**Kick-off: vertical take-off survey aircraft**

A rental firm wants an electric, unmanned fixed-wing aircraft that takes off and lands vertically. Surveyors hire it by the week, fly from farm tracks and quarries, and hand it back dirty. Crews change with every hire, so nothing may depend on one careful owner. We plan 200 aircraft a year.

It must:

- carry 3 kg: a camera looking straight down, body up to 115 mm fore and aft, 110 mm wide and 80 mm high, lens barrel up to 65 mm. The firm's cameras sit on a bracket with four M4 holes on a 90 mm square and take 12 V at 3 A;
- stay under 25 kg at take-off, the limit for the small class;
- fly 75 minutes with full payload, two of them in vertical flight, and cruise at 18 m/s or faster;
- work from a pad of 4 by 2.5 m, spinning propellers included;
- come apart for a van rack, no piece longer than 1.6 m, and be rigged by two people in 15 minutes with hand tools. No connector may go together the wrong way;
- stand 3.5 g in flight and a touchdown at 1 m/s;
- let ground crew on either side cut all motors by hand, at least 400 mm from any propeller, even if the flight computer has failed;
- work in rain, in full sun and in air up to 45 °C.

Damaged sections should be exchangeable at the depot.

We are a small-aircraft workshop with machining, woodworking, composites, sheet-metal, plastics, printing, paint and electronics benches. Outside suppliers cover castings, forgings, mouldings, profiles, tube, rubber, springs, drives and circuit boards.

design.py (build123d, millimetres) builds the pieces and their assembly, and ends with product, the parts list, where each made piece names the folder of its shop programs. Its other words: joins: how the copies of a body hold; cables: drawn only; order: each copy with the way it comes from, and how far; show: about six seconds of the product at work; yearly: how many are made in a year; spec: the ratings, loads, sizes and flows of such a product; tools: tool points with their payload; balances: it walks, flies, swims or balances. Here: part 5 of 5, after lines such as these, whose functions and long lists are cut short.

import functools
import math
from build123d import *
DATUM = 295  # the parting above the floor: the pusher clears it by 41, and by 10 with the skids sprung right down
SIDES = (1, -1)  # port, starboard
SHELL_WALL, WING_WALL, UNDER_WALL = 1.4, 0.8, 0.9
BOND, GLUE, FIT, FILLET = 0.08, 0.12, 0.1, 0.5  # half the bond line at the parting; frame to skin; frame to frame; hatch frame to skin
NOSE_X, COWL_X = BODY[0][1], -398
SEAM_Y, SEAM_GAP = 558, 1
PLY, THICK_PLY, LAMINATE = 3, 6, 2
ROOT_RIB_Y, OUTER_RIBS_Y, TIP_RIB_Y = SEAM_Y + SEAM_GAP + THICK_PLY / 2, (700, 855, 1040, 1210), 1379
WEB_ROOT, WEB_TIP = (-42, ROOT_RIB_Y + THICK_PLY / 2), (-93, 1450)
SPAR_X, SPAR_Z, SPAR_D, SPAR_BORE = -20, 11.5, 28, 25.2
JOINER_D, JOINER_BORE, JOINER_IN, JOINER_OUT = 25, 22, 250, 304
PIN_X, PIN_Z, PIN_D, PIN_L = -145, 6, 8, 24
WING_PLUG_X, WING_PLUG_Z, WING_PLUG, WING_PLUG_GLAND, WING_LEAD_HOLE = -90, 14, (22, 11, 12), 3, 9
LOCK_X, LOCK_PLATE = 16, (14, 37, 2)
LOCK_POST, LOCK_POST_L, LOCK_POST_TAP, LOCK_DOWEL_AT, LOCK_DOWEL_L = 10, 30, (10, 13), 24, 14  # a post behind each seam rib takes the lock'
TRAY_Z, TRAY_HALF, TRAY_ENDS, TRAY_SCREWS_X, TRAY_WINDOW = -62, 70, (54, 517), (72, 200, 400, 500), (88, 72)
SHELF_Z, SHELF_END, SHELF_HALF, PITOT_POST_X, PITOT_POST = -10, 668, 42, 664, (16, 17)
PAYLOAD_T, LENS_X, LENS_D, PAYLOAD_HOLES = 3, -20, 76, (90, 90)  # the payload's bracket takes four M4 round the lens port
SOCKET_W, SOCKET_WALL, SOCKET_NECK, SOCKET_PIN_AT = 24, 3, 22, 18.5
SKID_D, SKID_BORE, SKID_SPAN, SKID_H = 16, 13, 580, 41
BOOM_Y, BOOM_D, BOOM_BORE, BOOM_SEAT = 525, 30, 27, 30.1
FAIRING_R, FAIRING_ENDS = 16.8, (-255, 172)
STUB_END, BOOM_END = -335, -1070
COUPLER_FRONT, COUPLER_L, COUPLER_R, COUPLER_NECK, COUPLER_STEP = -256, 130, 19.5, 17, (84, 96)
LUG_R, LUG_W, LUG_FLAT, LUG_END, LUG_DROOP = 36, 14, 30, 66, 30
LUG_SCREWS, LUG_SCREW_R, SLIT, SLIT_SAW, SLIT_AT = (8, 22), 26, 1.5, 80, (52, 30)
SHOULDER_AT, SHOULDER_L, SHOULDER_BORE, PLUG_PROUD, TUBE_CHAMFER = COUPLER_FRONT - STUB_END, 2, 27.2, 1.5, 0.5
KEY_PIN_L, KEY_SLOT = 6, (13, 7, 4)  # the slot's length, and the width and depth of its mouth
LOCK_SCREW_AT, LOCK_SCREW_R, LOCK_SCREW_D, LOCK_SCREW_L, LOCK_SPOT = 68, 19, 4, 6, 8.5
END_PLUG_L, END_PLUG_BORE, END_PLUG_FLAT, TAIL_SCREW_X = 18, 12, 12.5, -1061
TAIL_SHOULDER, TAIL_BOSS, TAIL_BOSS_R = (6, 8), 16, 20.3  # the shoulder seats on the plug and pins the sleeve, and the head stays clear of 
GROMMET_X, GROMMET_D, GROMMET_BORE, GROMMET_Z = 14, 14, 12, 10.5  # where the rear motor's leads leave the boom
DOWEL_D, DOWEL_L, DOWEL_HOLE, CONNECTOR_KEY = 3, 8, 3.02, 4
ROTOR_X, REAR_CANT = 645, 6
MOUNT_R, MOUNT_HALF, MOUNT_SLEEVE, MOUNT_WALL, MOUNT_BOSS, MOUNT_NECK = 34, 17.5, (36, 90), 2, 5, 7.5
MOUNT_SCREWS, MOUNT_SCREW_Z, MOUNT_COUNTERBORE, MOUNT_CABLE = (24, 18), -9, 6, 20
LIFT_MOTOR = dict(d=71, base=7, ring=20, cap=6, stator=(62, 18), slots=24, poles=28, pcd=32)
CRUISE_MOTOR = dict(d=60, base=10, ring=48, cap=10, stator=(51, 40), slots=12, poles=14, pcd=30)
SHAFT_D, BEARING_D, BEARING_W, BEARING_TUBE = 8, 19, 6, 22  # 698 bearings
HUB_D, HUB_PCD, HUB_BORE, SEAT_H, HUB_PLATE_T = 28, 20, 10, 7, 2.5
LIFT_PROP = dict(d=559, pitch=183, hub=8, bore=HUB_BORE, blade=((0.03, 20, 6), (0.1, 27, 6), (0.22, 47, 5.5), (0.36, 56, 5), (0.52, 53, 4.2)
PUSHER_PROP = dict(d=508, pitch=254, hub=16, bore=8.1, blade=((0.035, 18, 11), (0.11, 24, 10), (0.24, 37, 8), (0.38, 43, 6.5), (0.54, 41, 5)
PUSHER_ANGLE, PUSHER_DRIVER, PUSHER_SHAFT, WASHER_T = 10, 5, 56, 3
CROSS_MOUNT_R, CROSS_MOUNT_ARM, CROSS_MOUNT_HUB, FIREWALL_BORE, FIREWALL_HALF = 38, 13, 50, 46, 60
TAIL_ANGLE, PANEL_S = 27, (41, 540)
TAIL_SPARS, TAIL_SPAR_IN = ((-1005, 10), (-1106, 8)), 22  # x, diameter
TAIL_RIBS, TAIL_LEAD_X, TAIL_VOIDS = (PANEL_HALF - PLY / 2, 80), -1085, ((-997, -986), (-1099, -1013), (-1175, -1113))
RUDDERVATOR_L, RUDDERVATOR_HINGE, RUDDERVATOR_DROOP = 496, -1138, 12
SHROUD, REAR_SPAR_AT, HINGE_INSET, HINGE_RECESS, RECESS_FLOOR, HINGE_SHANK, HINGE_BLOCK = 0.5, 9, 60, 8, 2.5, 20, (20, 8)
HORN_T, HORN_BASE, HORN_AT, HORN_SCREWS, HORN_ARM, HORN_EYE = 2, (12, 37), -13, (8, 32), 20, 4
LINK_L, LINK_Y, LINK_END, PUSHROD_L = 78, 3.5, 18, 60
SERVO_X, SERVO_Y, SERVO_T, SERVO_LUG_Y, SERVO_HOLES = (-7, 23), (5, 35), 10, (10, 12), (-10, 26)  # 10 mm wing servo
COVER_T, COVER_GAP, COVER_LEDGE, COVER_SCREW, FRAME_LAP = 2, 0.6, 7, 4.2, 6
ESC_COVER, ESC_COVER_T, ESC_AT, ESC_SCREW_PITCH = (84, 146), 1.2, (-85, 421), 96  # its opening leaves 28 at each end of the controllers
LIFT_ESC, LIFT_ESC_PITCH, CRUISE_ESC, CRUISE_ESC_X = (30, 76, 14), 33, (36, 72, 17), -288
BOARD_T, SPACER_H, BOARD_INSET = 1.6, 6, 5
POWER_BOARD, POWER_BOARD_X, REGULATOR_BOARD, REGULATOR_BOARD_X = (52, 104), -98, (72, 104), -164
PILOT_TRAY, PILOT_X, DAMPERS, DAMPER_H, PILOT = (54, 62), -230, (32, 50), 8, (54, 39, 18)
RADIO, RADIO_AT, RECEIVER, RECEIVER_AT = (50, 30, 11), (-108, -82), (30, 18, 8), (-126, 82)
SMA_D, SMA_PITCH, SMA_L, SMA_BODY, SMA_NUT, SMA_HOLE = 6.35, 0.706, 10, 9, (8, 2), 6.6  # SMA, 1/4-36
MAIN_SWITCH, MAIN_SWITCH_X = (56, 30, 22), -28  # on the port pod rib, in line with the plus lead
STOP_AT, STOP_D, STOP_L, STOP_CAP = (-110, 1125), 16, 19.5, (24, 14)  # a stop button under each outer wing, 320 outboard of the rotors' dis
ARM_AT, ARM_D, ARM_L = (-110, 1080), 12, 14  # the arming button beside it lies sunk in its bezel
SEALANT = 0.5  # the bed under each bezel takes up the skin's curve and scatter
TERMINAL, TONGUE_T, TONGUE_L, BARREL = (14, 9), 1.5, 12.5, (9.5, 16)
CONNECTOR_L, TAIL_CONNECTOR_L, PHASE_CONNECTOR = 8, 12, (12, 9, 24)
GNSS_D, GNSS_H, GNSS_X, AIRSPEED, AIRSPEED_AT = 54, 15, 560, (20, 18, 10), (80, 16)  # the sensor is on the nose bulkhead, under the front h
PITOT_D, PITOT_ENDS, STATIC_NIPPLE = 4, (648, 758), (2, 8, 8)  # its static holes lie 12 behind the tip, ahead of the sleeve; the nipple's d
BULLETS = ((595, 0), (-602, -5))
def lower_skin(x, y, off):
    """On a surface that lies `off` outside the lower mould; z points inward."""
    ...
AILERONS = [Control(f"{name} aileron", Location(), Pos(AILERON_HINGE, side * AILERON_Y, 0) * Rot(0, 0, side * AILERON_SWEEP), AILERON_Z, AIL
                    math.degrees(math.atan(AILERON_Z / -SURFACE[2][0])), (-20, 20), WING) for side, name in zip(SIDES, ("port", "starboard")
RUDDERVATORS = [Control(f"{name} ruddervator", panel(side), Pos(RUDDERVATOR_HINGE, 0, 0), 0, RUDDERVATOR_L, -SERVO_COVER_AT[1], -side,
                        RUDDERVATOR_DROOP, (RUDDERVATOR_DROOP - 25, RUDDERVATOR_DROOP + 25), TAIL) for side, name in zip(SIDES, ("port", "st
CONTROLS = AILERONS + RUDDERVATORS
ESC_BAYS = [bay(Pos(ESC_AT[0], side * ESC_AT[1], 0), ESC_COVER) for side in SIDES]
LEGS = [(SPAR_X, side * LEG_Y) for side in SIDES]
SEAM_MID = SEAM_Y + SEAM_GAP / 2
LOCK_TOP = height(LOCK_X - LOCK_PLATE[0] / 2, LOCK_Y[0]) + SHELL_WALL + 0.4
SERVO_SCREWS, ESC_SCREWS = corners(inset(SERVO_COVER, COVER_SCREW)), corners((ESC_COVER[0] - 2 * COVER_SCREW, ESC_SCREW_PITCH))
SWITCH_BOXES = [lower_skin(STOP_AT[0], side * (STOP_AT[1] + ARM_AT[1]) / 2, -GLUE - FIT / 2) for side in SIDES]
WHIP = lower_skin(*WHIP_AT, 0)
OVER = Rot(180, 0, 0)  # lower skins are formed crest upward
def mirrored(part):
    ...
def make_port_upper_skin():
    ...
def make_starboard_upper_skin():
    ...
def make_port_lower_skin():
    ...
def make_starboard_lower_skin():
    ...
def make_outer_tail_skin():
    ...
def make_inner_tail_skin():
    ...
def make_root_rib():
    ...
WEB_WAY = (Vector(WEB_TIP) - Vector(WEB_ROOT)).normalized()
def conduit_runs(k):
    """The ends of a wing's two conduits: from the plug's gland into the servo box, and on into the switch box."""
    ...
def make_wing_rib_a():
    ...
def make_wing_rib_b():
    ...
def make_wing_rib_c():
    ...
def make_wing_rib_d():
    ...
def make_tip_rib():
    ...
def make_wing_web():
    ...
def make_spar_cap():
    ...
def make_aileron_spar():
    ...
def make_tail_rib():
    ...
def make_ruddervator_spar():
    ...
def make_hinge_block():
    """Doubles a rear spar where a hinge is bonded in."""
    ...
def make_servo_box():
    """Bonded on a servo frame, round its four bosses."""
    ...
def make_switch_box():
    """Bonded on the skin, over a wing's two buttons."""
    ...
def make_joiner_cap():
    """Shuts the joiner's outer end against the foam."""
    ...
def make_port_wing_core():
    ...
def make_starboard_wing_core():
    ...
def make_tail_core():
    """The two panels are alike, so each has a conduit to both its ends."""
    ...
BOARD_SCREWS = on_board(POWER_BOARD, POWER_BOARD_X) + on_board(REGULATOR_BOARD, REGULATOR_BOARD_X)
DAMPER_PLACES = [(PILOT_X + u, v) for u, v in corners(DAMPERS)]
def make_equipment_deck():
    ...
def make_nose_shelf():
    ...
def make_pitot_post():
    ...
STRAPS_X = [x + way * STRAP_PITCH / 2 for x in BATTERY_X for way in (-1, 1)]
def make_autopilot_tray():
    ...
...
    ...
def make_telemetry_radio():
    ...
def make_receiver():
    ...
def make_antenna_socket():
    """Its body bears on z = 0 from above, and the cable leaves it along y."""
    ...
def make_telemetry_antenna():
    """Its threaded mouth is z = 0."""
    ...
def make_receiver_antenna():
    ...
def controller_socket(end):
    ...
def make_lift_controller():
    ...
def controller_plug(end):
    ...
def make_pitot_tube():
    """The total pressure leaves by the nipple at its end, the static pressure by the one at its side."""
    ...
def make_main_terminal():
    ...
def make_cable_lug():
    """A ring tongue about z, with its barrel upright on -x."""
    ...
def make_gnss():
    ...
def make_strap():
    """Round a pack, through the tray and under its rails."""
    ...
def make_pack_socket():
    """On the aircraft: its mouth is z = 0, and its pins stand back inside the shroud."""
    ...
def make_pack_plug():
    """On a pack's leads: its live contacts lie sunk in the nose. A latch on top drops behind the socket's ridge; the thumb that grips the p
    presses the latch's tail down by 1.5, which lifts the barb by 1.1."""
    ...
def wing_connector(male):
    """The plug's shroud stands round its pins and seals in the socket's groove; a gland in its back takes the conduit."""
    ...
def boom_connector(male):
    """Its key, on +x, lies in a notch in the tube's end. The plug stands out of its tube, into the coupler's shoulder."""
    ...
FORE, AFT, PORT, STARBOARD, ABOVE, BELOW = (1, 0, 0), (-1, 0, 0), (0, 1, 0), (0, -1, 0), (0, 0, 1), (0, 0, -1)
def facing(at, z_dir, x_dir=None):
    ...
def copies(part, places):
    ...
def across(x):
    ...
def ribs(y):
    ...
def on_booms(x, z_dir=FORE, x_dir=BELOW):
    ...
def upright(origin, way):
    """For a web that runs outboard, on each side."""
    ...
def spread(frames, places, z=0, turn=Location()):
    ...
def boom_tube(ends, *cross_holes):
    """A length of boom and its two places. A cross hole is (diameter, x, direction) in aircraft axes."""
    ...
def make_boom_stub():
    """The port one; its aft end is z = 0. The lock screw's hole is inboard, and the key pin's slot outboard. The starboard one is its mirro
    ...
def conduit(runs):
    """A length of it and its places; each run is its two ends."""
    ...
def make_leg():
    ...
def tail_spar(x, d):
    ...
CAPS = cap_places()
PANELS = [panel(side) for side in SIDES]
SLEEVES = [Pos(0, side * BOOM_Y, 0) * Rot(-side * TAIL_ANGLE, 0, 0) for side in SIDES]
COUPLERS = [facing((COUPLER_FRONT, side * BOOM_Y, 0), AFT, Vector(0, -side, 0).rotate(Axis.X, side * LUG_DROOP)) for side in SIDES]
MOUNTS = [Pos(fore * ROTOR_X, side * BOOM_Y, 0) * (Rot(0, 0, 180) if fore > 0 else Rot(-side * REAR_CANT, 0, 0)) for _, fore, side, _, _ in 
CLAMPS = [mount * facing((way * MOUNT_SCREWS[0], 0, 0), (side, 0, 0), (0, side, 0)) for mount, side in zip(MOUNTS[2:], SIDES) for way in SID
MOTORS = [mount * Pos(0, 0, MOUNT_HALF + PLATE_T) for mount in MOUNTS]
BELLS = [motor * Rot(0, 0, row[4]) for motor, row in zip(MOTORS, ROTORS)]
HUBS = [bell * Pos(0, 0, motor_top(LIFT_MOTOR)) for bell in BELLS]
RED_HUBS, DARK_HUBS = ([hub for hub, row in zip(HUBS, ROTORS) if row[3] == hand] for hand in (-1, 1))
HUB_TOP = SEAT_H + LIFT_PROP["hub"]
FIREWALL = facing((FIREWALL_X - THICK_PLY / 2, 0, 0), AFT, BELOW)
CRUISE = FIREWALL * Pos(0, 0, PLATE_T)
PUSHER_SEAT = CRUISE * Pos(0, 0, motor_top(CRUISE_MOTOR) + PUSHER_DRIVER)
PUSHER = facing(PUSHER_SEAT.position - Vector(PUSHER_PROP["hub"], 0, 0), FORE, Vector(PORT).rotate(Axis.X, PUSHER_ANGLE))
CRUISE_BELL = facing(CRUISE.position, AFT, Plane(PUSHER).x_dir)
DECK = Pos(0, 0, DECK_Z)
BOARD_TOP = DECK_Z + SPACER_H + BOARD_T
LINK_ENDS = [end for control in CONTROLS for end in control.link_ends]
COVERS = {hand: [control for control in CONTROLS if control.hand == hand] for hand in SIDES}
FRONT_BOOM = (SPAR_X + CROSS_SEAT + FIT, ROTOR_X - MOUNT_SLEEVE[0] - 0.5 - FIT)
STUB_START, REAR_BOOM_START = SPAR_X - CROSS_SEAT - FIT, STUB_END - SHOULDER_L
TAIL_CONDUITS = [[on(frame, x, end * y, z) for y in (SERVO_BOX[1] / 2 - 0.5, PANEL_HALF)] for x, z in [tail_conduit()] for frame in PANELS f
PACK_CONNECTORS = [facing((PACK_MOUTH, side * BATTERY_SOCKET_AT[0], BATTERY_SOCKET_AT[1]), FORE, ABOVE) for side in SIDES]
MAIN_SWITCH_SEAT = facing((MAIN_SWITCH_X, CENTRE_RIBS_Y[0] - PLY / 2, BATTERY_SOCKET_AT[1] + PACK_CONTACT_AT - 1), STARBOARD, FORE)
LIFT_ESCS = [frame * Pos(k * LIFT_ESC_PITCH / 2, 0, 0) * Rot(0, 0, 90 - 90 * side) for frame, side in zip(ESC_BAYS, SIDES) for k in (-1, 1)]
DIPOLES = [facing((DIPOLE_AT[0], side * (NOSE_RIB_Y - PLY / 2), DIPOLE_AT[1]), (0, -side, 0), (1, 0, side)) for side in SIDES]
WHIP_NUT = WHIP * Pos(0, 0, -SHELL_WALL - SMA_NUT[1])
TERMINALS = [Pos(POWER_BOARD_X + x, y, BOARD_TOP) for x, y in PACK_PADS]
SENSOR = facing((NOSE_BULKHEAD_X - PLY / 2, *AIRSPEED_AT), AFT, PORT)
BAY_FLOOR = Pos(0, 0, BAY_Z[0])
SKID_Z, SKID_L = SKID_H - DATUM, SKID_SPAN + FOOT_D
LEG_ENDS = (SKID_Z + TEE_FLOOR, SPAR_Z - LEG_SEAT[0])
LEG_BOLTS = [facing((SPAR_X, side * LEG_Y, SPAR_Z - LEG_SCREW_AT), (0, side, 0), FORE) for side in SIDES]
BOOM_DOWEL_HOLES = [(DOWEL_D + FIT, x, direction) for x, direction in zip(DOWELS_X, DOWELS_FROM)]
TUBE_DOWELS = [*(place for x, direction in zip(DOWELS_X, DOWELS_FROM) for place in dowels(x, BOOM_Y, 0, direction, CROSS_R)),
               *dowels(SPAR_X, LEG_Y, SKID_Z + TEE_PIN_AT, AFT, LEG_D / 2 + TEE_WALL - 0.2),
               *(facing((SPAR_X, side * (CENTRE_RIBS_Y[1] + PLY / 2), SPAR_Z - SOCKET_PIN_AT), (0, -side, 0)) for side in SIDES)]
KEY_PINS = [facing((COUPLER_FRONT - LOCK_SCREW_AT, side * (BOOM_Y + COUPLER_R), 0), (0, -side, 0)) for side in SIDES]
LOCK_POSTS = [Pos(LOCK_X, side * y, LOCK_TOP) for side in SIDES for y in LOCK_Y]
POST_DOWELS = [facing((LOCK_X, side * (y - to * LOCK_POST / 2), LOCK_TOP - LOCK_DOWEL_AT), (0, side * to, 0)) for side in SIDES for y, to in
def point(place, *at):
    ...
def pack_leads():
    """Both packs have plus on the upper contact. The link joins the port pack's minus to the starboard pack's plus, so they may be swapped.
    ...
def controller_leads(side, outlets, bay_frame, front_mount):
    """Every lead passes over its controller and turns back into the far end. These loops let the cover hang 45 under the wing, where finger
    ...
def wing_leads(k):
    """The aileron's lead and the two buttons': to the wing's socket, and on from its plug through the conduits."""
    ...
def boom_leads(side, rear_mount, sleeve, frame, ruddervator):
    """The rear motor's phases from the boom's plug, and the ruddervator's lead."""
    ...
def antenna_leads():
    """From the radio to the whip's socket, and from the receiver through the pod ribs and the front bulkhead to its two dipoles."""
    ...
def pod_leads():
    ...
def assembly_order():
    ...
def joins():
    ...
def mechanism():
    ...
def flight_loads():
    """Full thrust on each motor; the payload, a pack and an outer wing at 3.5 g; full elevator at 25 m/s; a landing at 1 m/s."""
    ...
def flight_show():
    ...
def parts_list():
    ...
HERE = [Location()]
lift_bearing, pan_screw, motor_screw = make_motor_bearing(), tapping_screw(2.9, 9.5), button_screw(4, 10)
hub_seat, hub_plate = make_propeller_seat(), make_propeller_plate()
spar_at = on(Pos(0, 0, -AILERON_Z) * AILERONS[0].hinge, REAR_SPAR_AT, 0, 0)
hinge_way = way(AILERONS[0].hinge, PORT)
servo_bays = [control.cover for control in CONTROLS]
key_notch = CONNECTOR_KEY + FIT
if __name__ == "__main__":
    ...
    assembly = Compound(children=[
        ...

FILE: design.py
        *copies(make_strap(), [Pos(x, 0, TRAY_Z) for x in STRAPS_X]),  # Battery strap
        *copies(make_pack_socket(), PACK_CONNECTORS),  # Pack socket
        *copies(make_pack_plug(), PACK_CONNECTORS),  # Pack plug
        *copies(casing(MAIN_SWITCH), [MAIN_SWITCH_SEAT]),  # Main switch
        *copies(make_leg_socket(), [facing((x, y, SPAR_Z), PORT, BELOW) for x, y in LEGS]),  # Leg socket
        *copies(make_leg(), spread(HERE, LEGS, LEG_ENDS[0])),  # Leg
        *copies(cap_screw(4, 30), [bolt * Pos(0, 0, SOCKET_W / 2) for bolt in LEG_BOLTS]),  # Leg screw
        *copies(nut(4, 7, 3.2, ((3.3, 3.2), (2.8, 5))), [bolt * Pos(0, 0, -SOCKET_W / 2) * OVER for bolt in LEG_BOLTS]),  # Leg nut
        *copies(make_skid_tee(), spread(HERE, LEGS, SKID_Z)),  # Skid tee
        *copies(tube(SKID_D, SKID_BORE, SKID_L), [facing((x - SKID_L / 2, y, SKID_Z), FORE, BELOW) for x, y in LEGS]),  # Skid
        *copies(make_foot(), [Pos(x + end * SKID_SPAN / 2, y, -DATUM) for x, y in LEGS for end in SIDES]),  # Foot
        *copies(dowel(DOWEL_D, DOWEL_L), TUBE_DOWELS),  # Tube dowel
        *copies(make_nose_shelf(), [Pos(0, 0, SHELF_Z - PLY / 2)]),  # Nose shelf
        *copies(make_gnss(), [Pos(GNSS_X, 0, SHELF_Z)]),  # Satellite receiver
        *copies(casing(AIRSPEED), [SENSOR]),  # Airspeed sensor
        *copies(make_pitot_post(), [across(PITOT_POST_X)]),  # Pitot post
        *copies(make_pitot_sleeve(), [facing((NOSE_X, 0, 0), FORE, BELOW)]),  # Pitot sleeve
        *copies(make_pitot_tube(), [facing((PITOT_ENDS[0], 0, 0), FORE, BELOW)]),  # Pitot tube
        *copies(make_equipment_deck(), [DECK * Pos(0, 0, -PLY / 2)]),  # Equipment deck
        *copies(tee_nut(3, PLY - 0.2), spread([DECK], BOARD_SCREWS + DAMPER_PLACES, -PLY)),  # Deck nut
        *copies(tube(6, 3.2, SPACER_H), spread([DECK], BOARD_SCREWS)),  # Spacer
        *copies(make_power_board(), [DECK * Pos(POWER_BOARD_X, 0, SPACER_H)]),  # Power board
        *copies(make_regulator_board(), [DECK * Pos(REGULATOR_BOARD_X, 0, SPACER_H)]),  # Regulator board
        *copies(cap_screw(3, 12), spread(HERE, BOARD_SCREWS, BOARD_TOP)),  # Board screw
        *copies(make_main_terminal(), TERMINALS),  # Main terminal
        *copies(make_cable_lug(), spread(TERMINALS, [(0, 0)], TERMINAL[1])),  # Cable lug
        *copies(button_screw(6, 10), spread(TERMINALS, [(0, 0)], TERMINAL[1] + TONGUE_T)),  # Terminal screw
        *copies(make_damper(), spread([DECK], DAMPER_PLACES)),  # Damper
        *copies(make_autopilot_tray(), [DECK * Pos(PILOT_X, 0, DAMPER_H + LAMINATE / 2)]),  # Autopilot tray
        *copies(button_screw(3, 6), spread([DECK], DAMPER_PLACES, DAMPER_H + LAMINATE)),  # Damper screw
        *copies(casing(PILOT, 3), [DECK * Pos(PILOT_X, 0, DAMPER_H + LAMINATE)]),  # Autopilot
        *copies(make_telemetry_radio(), spread([DECK], [RADIO_AT])),  # Telemetry radio
        *copies(make_antenna_socket(), [WHIP]),  # Antenna socket
        *copies(nut(SMA_D, *SMA_NUT), [WHIP_NUT]),  # Antenna nut
        *copies(make_telemetry_antenna(), [WHIP_NUT * Pos(0, 0, -0.5)]),  # Telemetry antenna
        *copies(make_receiver(), spread([DECK], [RECEIVER_AT])),  # Receiver
        *copies(make_receiver_antenna(), DIPOLES),  # Receiver antenna
        *copies(make_stop_button(), [lower_skin(STOP_AT[0], side * STOP_AT[1], UNDER_WALL + SEALANT) for side in SIDES]),  # Stop button
        *copies(make_arming_switch(), [lower_skin(ARM_AT[0], side * ARM_AT[1], UNDER_WALL + SEALANT) for side in SIDES]),  # Arming switch
        *copies(casing(CRUISE_ESC), [DECK * Pos(CRUISE_ESC_X, 0, 0)]),  # Cruise controller
        *copies(make_controller_frame(), ESC_BAYS),  # Controller frame
        *copies(make_controller_cover(), ESC_BAYS),  # Controller cover
        *copies(pan_screw, spread(ESC_BAYS, ESC_SCREWS, -ESC_COVER_T, OVER)),  # Controller cover screw
        *copies(make_lift_controller(), LIFT_ESCS),  # Lift controller
        *copies(controller_plug(1), [place * controller_socket(1) for place in LIFT_ESCS]),  # Supply plug
        *copies(controller_plug(-1), [place * controller_socket(-1) for place in LIFT_ESCS]),  # Phase plug
        *copies(tee_nut(4, THICK_PLY - 0.2), spread([FIREWALL], bolt_circle(2 * CROSS_MOUNT_R), -THICK_PLY)),  # Firewall nut
        *copies(make_cross_mount(), [FIREWALL]),  # Cross mount
        *copies(motor_screw, spread([CRUISE], bolt_circle(2 * CROSS_MOUNT_R))),  # Firewall screw
        *copies(motor_screw, spread([FIREWALL], bolt_circle(CRUISE_MOTOR["pcd"]), 0, OVER)),  # Cruise motor screw
        *copies(motor_base(CRUISE_MOTOR), [CRUISE]),  # Cruise motor base
        *copies(motor_stator(CRUISE_MOTOR), [CRUISE]),  # Cruise motor stator
        *copies(lift_bearing, [CRUISE * Pos(0, 0, z) for z in bearing_heights(CRUISE_MOTOR)]),  # Cruise motor bearing
        *copies(motor_ring(CRUISE_MOTOR), [CRUISE_BELL]),  # Cruise motor ring
        *copies(motor_bell(CRUISE_MOTOR, CRUISE_NOSE), [CRUISE_BELL]),  # Cruise motor bell
        *copies(make_shaft_clip(), [CRUISE]),  # Cruise motor clip
        *copies(propeller(PUSHER_PROP, 1), [PUSHER]),  # Pusher propeller
        *copies(make_pusher_washer(), [PUSHER_SEAT * Pos(0, 0, PUSHER_PROP["hub"])]),  # Pusher washer
        *copies(nut(SHAFT_D, 13, 6.8, ((6.3, 6.8), (6.3, 8.6), (5.6, 9.2))), [PUSHER_SEAT * Pos(0, 0, PUSHER_PROP["hub"] + WASHER_T)]),  # Pusher nut
        *copies(*boom_tube(FRONT_BOOM, BOOM_DOWEL_HOLES[0], BOOM_DOWEL_HOLES[2])),  # Front boom

        *copies(make_boom_stub(), on_booms(STUB_END)[:1]),  # Port boom stub
        *copies(mirrored(make_boom_stub()), on_booms(STUB_END)[1:]),  # Starboard boom stub
        *copies(make_fairing_bush(), on_booms(FAIRING_ENDS[1], AFT) + on_booms(FAIRING_ENDS[0])),  # Fairing bush
        *copies(boom_connector(False), on_booms(STUB_END, AFT, ABOVE)),  # Boom socket
        *copies(boom_connector(True), on_booms(REAR_BOOM_START + PLUG_PROUD, FORE, ABOVE)),  # Boom plug
        *copies(make_port_coupler(), COUPLERS[:1]),  # Port coupler
        *copies(make_starboard_coupler(), COUPLERS[1:]),  # Starboard coupler
        *copies(dowel(DOWEL_D, KEY_PIN_L), KEY_PINS),  # Key pin
        *copies(cap_screw(4, 14), [place * facing((LUG_SCREW_R, -side * LUG_W / 2, z), (0, -side, 0)) for place, side in zip(COUPLERS, SIDES) for z in LUG_SCREWS]),  # Lug screw
        *copies(make_lock_screw(), [facing((COUPLER_FRONT - LOCK_SCREW_AT, side * (BOOM_Y - LOCK_SCREW_R), 0), (0, -side, 0), FORE) for side in SIDES]),  # Lock screw
        *copies(*boom_tube((BOOM_END, REAR_BOOM_START), *BOOM_DOWEL_HOLES[3:], (key_notch, REAR_BOOM_START, ABOVE), (GROMMET_D + FIT, GROMMET_X - ROTOR_X, ABOVE),
                           (TAIL_SHOULDER[0] + FIT, TAIL_SCREW_X, BELOW))),  # Rear boom
        *copies(make_boom_grommet(), [Pos(GROMMET_X - ROTOR_X, side * BOOM_Y, 0) for side in SIDES]),  # Boom grommet
        *copies(tube(*PHASE_CONNECTOR), [facing((x - PHASE_CONNECTOR[2] / 2, side * BOOM_Y, z), FORE, BELOW) for x, z in BULLETS for side in SIDES]),  # Phase connector
        *copies(make_boom_end_plug(), on_booms(BOOM_END)),  # Boom end plug
        *copies(tube(END_PLUG_BORE - 0.2, 1, TAIL_CONNECTOR_L), on_booms(BOOM_END)),  # Tail connector
        *copies(make_front_motor_mount(), MOUNTS[:2]),  # Front motor mount
        *copies(make_clamp_saddle(), CLAMPS),  # Clamp saddle
        *copies(make_clamp_strap(), CLAMPS),  # Clamp strap
        *copies(make_motor_plate(), [mount * Pos(0, 0, MOUNT_HALF) for mount in MOUNTS]),  # Motor plate
        *copies(cap_screw(3, 30), spread(MOUNTS, MOUNT_HOLES, MOUNT_SCREW_Z, OVER)),  # Mount screw
        *copies(motor_screw, spread(MOUNTS, bolt_circle(LIFT_MOTOR["pcd"]), MOUNT_HALF, OVER)),  # Lift motor screw
        *copies(motor_base(LIFT_MOTOR), MOTORS),  # Lift motor base
        *copies(motor_stator(LIFT_MOTOR), MOTORS),  # Lift motor stator
        *copies(lift_bearing, [motor * Pos(0, 0, z) for motor in MOTORS for z in bearing_heights(LIFT_MOTOR)]),  # Lift motor bearing
        *copies(motor_ring(LIFT_MOTOR), BELLS),  # Lift motor ring
        *copies(motor_bell(LIFT_MOTOR, LIFT_NOSE), BELLS),  # Lift motor bell
        *copies(make_shaft_clip(), BELLS),  # Lift motor clip
        *copies(hub_seat, RED_HUBS),  # Red propeller seat
        *copies(hub_seat, DARK_HUBS),  # Dark propeller seat
        *copies(propeller(LIFT_PROP, -1), [hub * Pos(0, 0, SEAT_H) for hub in RED_HUBS]),  # Clockwise propeller
        *copies(propeller(LIFT_PROP, 1), [hub * Pos(0, 0, SEAT_H) for hub in DARK_HUBS]),  # Anticlockwise propeller
        *copies(hub_plate, [hub * Pos(0, 0, HUB_TOP) for hub in RED_HUBS]),  # Red propeller plate
        *copies(hub_plate, [hub * Pos(0, 0, HUB_TOP) for hub in DARK_HUBS]),  # Dark propeller plate
        *copies(cap_screw(3, 22), spread(HUBS, bolt_circle(HUB_PCD), HUB_TOP + HUB_PLATE_T)),  # Propeller screw
        *copies(make_port_upper_skin(), HERE),  # Port upper skin
        *copies(make_starboard_upper_skin(), HERE),  # Starboard upper skin
        *copies(make_port_lower_skin(), [OVER]),  # Port lower skin
        *copies(make_starboard_lower_skin(), [OVER]),  # Starboard lower skin
        *copies(make_port_wing_core(), HERE),  # Port wing core
        *copies(make_starboard_wing_core(), HERE),  # Starboard wing core
        *copies(make_root_rib(), ribs(ROOT_RIB_Y)),  # Root rib
        *copies(make_wing_rib_a(), ribs(OUTER_RIBS_Y[0])),  # Wing rib a
        *copies(make_wing_rib_b(), ribs(OUTER_RIBS_Y[1])),  # Wing rib b
        *copies(make_wing_rib_c(), ribs(OUTER_RIBS_Y[2])),  # Wing rib c
        *copies(make_wing_rib_d(), ribs(OUTER_RIBS_Y[3])),  # Wing rib d
        *copies(make_tip_rib(), ribs(TIP_RIB_Y)),  # Tip rib
        *copies(make_wing_web(), upright(WEB_ROOT, tuple(WEB_WAY))),  # Wing web
        *copies(make_spar_cap(), CAPS),  # Spar cap
        *copies(make_aileron_spar(), upright(tuple(spar_at), hinge_way)),  # Aileron spar
        *copies(tube(JOINER_D, JOINER_BORE, JOINER_IN + JOINER_OUT), [facing((SPAR_X, side * (SEAM_Y - JOINER_IN), SPAR_Z), (0, side, 0), FORE) for side in SIDES]),  # Wing joiner
        *copies(make_joiner_cap(), [facing((SPAR_X, side * (SEAM_Y + JOINER_OUT - PLY / 2), SPAR_Z), (0, side, 0), FORE) for side in SIDES]),  # Joiner cap
        *copies(*conduit([conduit_runs(k)[0] for k in (0, 1)])),  # Wing conduit
        *copies(*conduit([conduit_runs(k)[1] for k in (0, 1)])),  # Switch conduit
        *copies(make_switch_box(), [place * Rot(0, 0, 90 - 90 * side) for place, side in zip(SWITCH_BOXES, SIDES)]),  # Switch box
        *copies(dowel(PIN_D, PIN_L), [facing((PIN_X, side * (SEAM_MID - PIN_L / 2), PIN_Z), (0, side, 0), FORE) for side in SIDES]),  # Locating pin
        *copies(wing_connector(False), [facing((WING_PLUG_X, side * (SEAM_MID - FIT), WING_PLUG_Z), (0, side, 0), FORE) for side in SIDES]),  # Wing socket
        *copies(wing_connector(True), [facing((WING_PLUG_X, side * (SEAM_MID + FIT), WING_PLUG_Z), (0, -side, 0), FORE) for side in SIDES]),  # Wing plug
        *copies(make_pin_bush(), [facing((PIN_X, side * SEAM_Y, PIN_Z), (0, -side, 0), FORE) for side in SIDES]),  # Pin bush
        *copies(make_lock_post(), LOCK_POSTS),  # Lock post
        *copies(dowel(DOWEL_D, LOCK_DOWEL_L), POST_DOWELS),  # Post dowel
        *copies(make_wing_lock(), [Pos(LOCK_X, side * SEAM_MID, LOCK_TOP + LOCK_PLATE[2] / 2) * Rot(0, 0, side * 90) for side in SIDES]),  # Wing lock
        *copies(motor_screw, spread(LOCK_POSTS, [(0, 0)], LOCK_PLATE[2])),  # Wing lock screw
        *copies(make_outer_tail_skin(), PANELS),  # Outer tail skin
        *copies(make_inner_tail_skin(), [place * OVER for place in PANELS]),  # Inner tail skin
        *copies(make_tail_core(), PANELS),  # Tail core
        *copies(make_tail_rib(), [place * facing((0, y, 0), STARBOARD, FORE) for place in PANELS for y in sorted(s * r for s in SIDES for r in TAIL_RIBS)]),  # Tail rib
        *copies(*conduit(TAIL_CONDUITS)),  # Tail conduit
        *copies(make_ruddervator_spar(), [place * across(RUDDERVATOR_HINGE + REAR_SPAR_AT) for place in PANELS]),  # Ruddervator spar
        *copies(*tail_spar(*TAIL_SPARS[0])),  # Tail front spar
        *copies(*tail_spar(*TAIL_SPARS[1])),  # Tail rear spar
        *copies(make_port_tail_sleeve(), SLEEVES[:1]),  # Port tail sleeve
        *copies(make_starboard_tail_sleeve(), SLEEVES[1:]),  # Starboard tail sleeve
        *copies(make_tail_apex(), [SLEEVES[1] * Pos(0, PANEL_S[1], 0)]),  # Tail apex
        *copies(make_tail_screw(), [Pos(TAIL_SCREW_X, side * BOOM_Y, -END_PLUG_FLAT) * OVER for side in SIDES]),  # Tail screw
        *copies(make_port_aileron(), [AILERONS[0].surface]),  # Port aileron
        *copies(make_starboard_aileron(), [AILERONS[1].surface]),  # Starboard aileron
        *copies(make_port_ruddervator(), [RUDDERVATORS[0].surface]),  # Port ruddervator
        *copies(make_starboard_ruddervator(), [RUDDERVATORS[1].surface]),  # Starboard ruddervator
        *copies(make_hinge_block(), [control.hinge * facing((REAR_SPAR_AT + PLY + FIT / 2, y, 0), FORE, PORT) for control in CONTROLS for y in control.hinges_y]),  # Hinge block
        *copies(make_hinge_fork(), [control.hinge * Pos(0, y, 0) for control in CONTROLS for y in control.hinges_y]),  # Hinge fork
        *copies(make_hinge_tongue(), [control.surface * Pos(0, y, 0) for control in CONTROLS for y in control.hinges_y]),  # Hinge tongue
        *copies(make_right_horn(), [control.horn for control in COVERS[1]]),  # Right horn
        *copies(make_left_horn(), [control.horn for control in COVERS[-1]]),  # Left horn
        *copies(sunk_screw(16, 3.36, 2), [control.surface * head for control in CONTROLS for head in horn_screws(control)]),  # Horn screw
        *copies(nut(3, 5.5, 2.4, ((2.6, 2.4), (2.2, 4))), [control.horn * Pos(0, -control.hand * y, -HORN_T) * OVER for control in CONTROLS for y in HORN_SCREWS]),  # Horn nut
        *copies(make_servo_frame(), servo_bays),  # Servo frame
        *copies(make_servo_box(), servo_bays),  # Servo box
        *copies(make_right_servo_cover(), [control.cover for control in COVERS[1]]),  # Right servo cover
        *copies(make_left_servo_cover(), [control.cover for control in COVERS[-1]]),  # Left servo cover
        *copies(pan_screw, spread(servo_bays, SERVO_SCREWS, -COVER_T, OVER)),  # Servo cover screw
        *copies(make_servo_case(), [control.case for control in CONTROLS]),  # Servo
        *copies(make_servo_arm(), [control.arm for control in CONTROLS]),  # Servo arm
        *copies(tapping_screw(2.2, 6.5), [control.case * facing((x, SERVO_LUG_Y[0], 0), STARBOARD) for control in CONTROLS for x in SERVO_HOLES]),  # Servo screw
        *copies(make_link_socket(), LINK_ENDS),  # Link socket
        *copies(make_link_ball(), LINK_ENDS),  # Link ball
        *copies(cap_screw(2, 8), [end * Pos(0, 0, BALL_HALF) for end in LINK_ENDS]),  # Link screw
        *copies(turned([(0, -PUSHROD_L), (1.5, -PUSHROD_L), (1.5, 0), (0, 0)]), [end * facing(((LINK_L - PUSHROD_L) / 2, 0, 0), AFT) for end in LINK_ENDS[::2]]),  # Pushrod
        *copies(nut(3, 5.5, 1.5), [end * facing((LINK_END, 0, 0), FORE, PORT) for end in LINK_ENDS]),  # Pushrod nut
    ])

product = {
    "name": "Lift-plus-cruise VTOL drone, 3.3 m span",
    "yearly": 200,
    "pieces": parts_list(),
    **mechanism(),
    "joins": joins(),
    "balances": True,
    "tools": [{"on": "Payload plate-1", "at": point(BAY_FLOOR, LENS_X, 0, 0), "payload_kg": 3}],
    # Rails:
    #   44.4 V, 90 A in hover, 150 A in transition and 260 A for seconds: two 6S packs in series, each fused at 250 A, 180 A connectors, 6 AWG,
    #     and the main switch in the plus lead to the power board's M6 terminals.
    #   44.4 V, 3 A, not switched: from the main switch's outlet through a 4 A fuse on the power board to the regulator board.
    #   7.4 V, 5 A twice (one for each side's two servos), 5 V, 3 A and 12 V, 3 A: the four converters of the regulator board, with synchronous rectifiers.
    # Loads:
    #   Lift motors, 50 A peak: a 60 A controller each under the centre wing; an XT60 and 12 AWG from the power board, three 12 AWG phases along the boom.
    #   Cruise motor, 60 A peak, 92 N: the 100 A controller under the cowl cover; an XT60 and 12 AWG from the power board, three 12 AWG phases through the firewall.
    #     Its Hall sensor has a lead to that controller, which parks the blades level for a landing; they clear the floor at any angle.
    #   No motor has a brake or an encoder: the controllers sense back-EMF and brake electrically.
    #   Servos, 1.5 A each at 7.4 V: three wires from the regulator board, through the wing plugs or the boom and tail connectors.
    #   Autopilot, 5 V: supply and nine outputs from and to the regulator board; volts and amps from the main switch's sensor.
    #   Satellite receiver, airspeed sensor, radio and receiver, 5 V: one lead each to the autopilot.
    #   Antennas: 50 ohm coaxial leads from the radio to the whip under the starboard wing, and from the receiver to a dipole in each wing's nose.
    #   Payload, 12 V: the socket in its bay, with supply from the regulator board, and trigger and data from the autopilot.
    #   Stop: each wing's red button latches when it is struck. Its two normally closed contacts, each with an end-of-line resistor, have a pair of wires each
    #     to the main switch, which measures all four loops. It opens, without the autopilot, when neither loop of a button is sound (struck, cut or unplugged),
    #     and on the receiver's kill channel. One loop that is open or shorted leaves the motors running, alarms the pilot, and bars the next arming.
    #   Arming: the main switch starts open, and stays open when a stop is released. It closes only when a green button, which has a pair of its own and does nothing
    #     once it is closed, is let go and then held for three seconds, with all four loops sound and the kill channel off. Pulling a pack's plug cuts every rail.
    "cables": [*pack_leads(), *pod_leads(), *antenna_leads(),
               *(lead for k, side in enumerate(SIDES) for lead in controller_leads(side, OUTLETS[2 * k:2 * k + 2], ESC_BAYS[k], MOUNTS[k]) + wing_leads(k)
                 + boom_leads(side, MOUNTS[k + 2], SLEEVES[k], PANELS[k], RUDDERVATORS[k]))],
    "order": assembly_order(),
    "show": flight_show(),
    "spec": {"grams": 18000, "volts": 44.4, "size": [None, 3300, None],  # the mass is an estimate: 21 kg at take-off less 3 kg of payload
             "loads": flight_loads()},
}
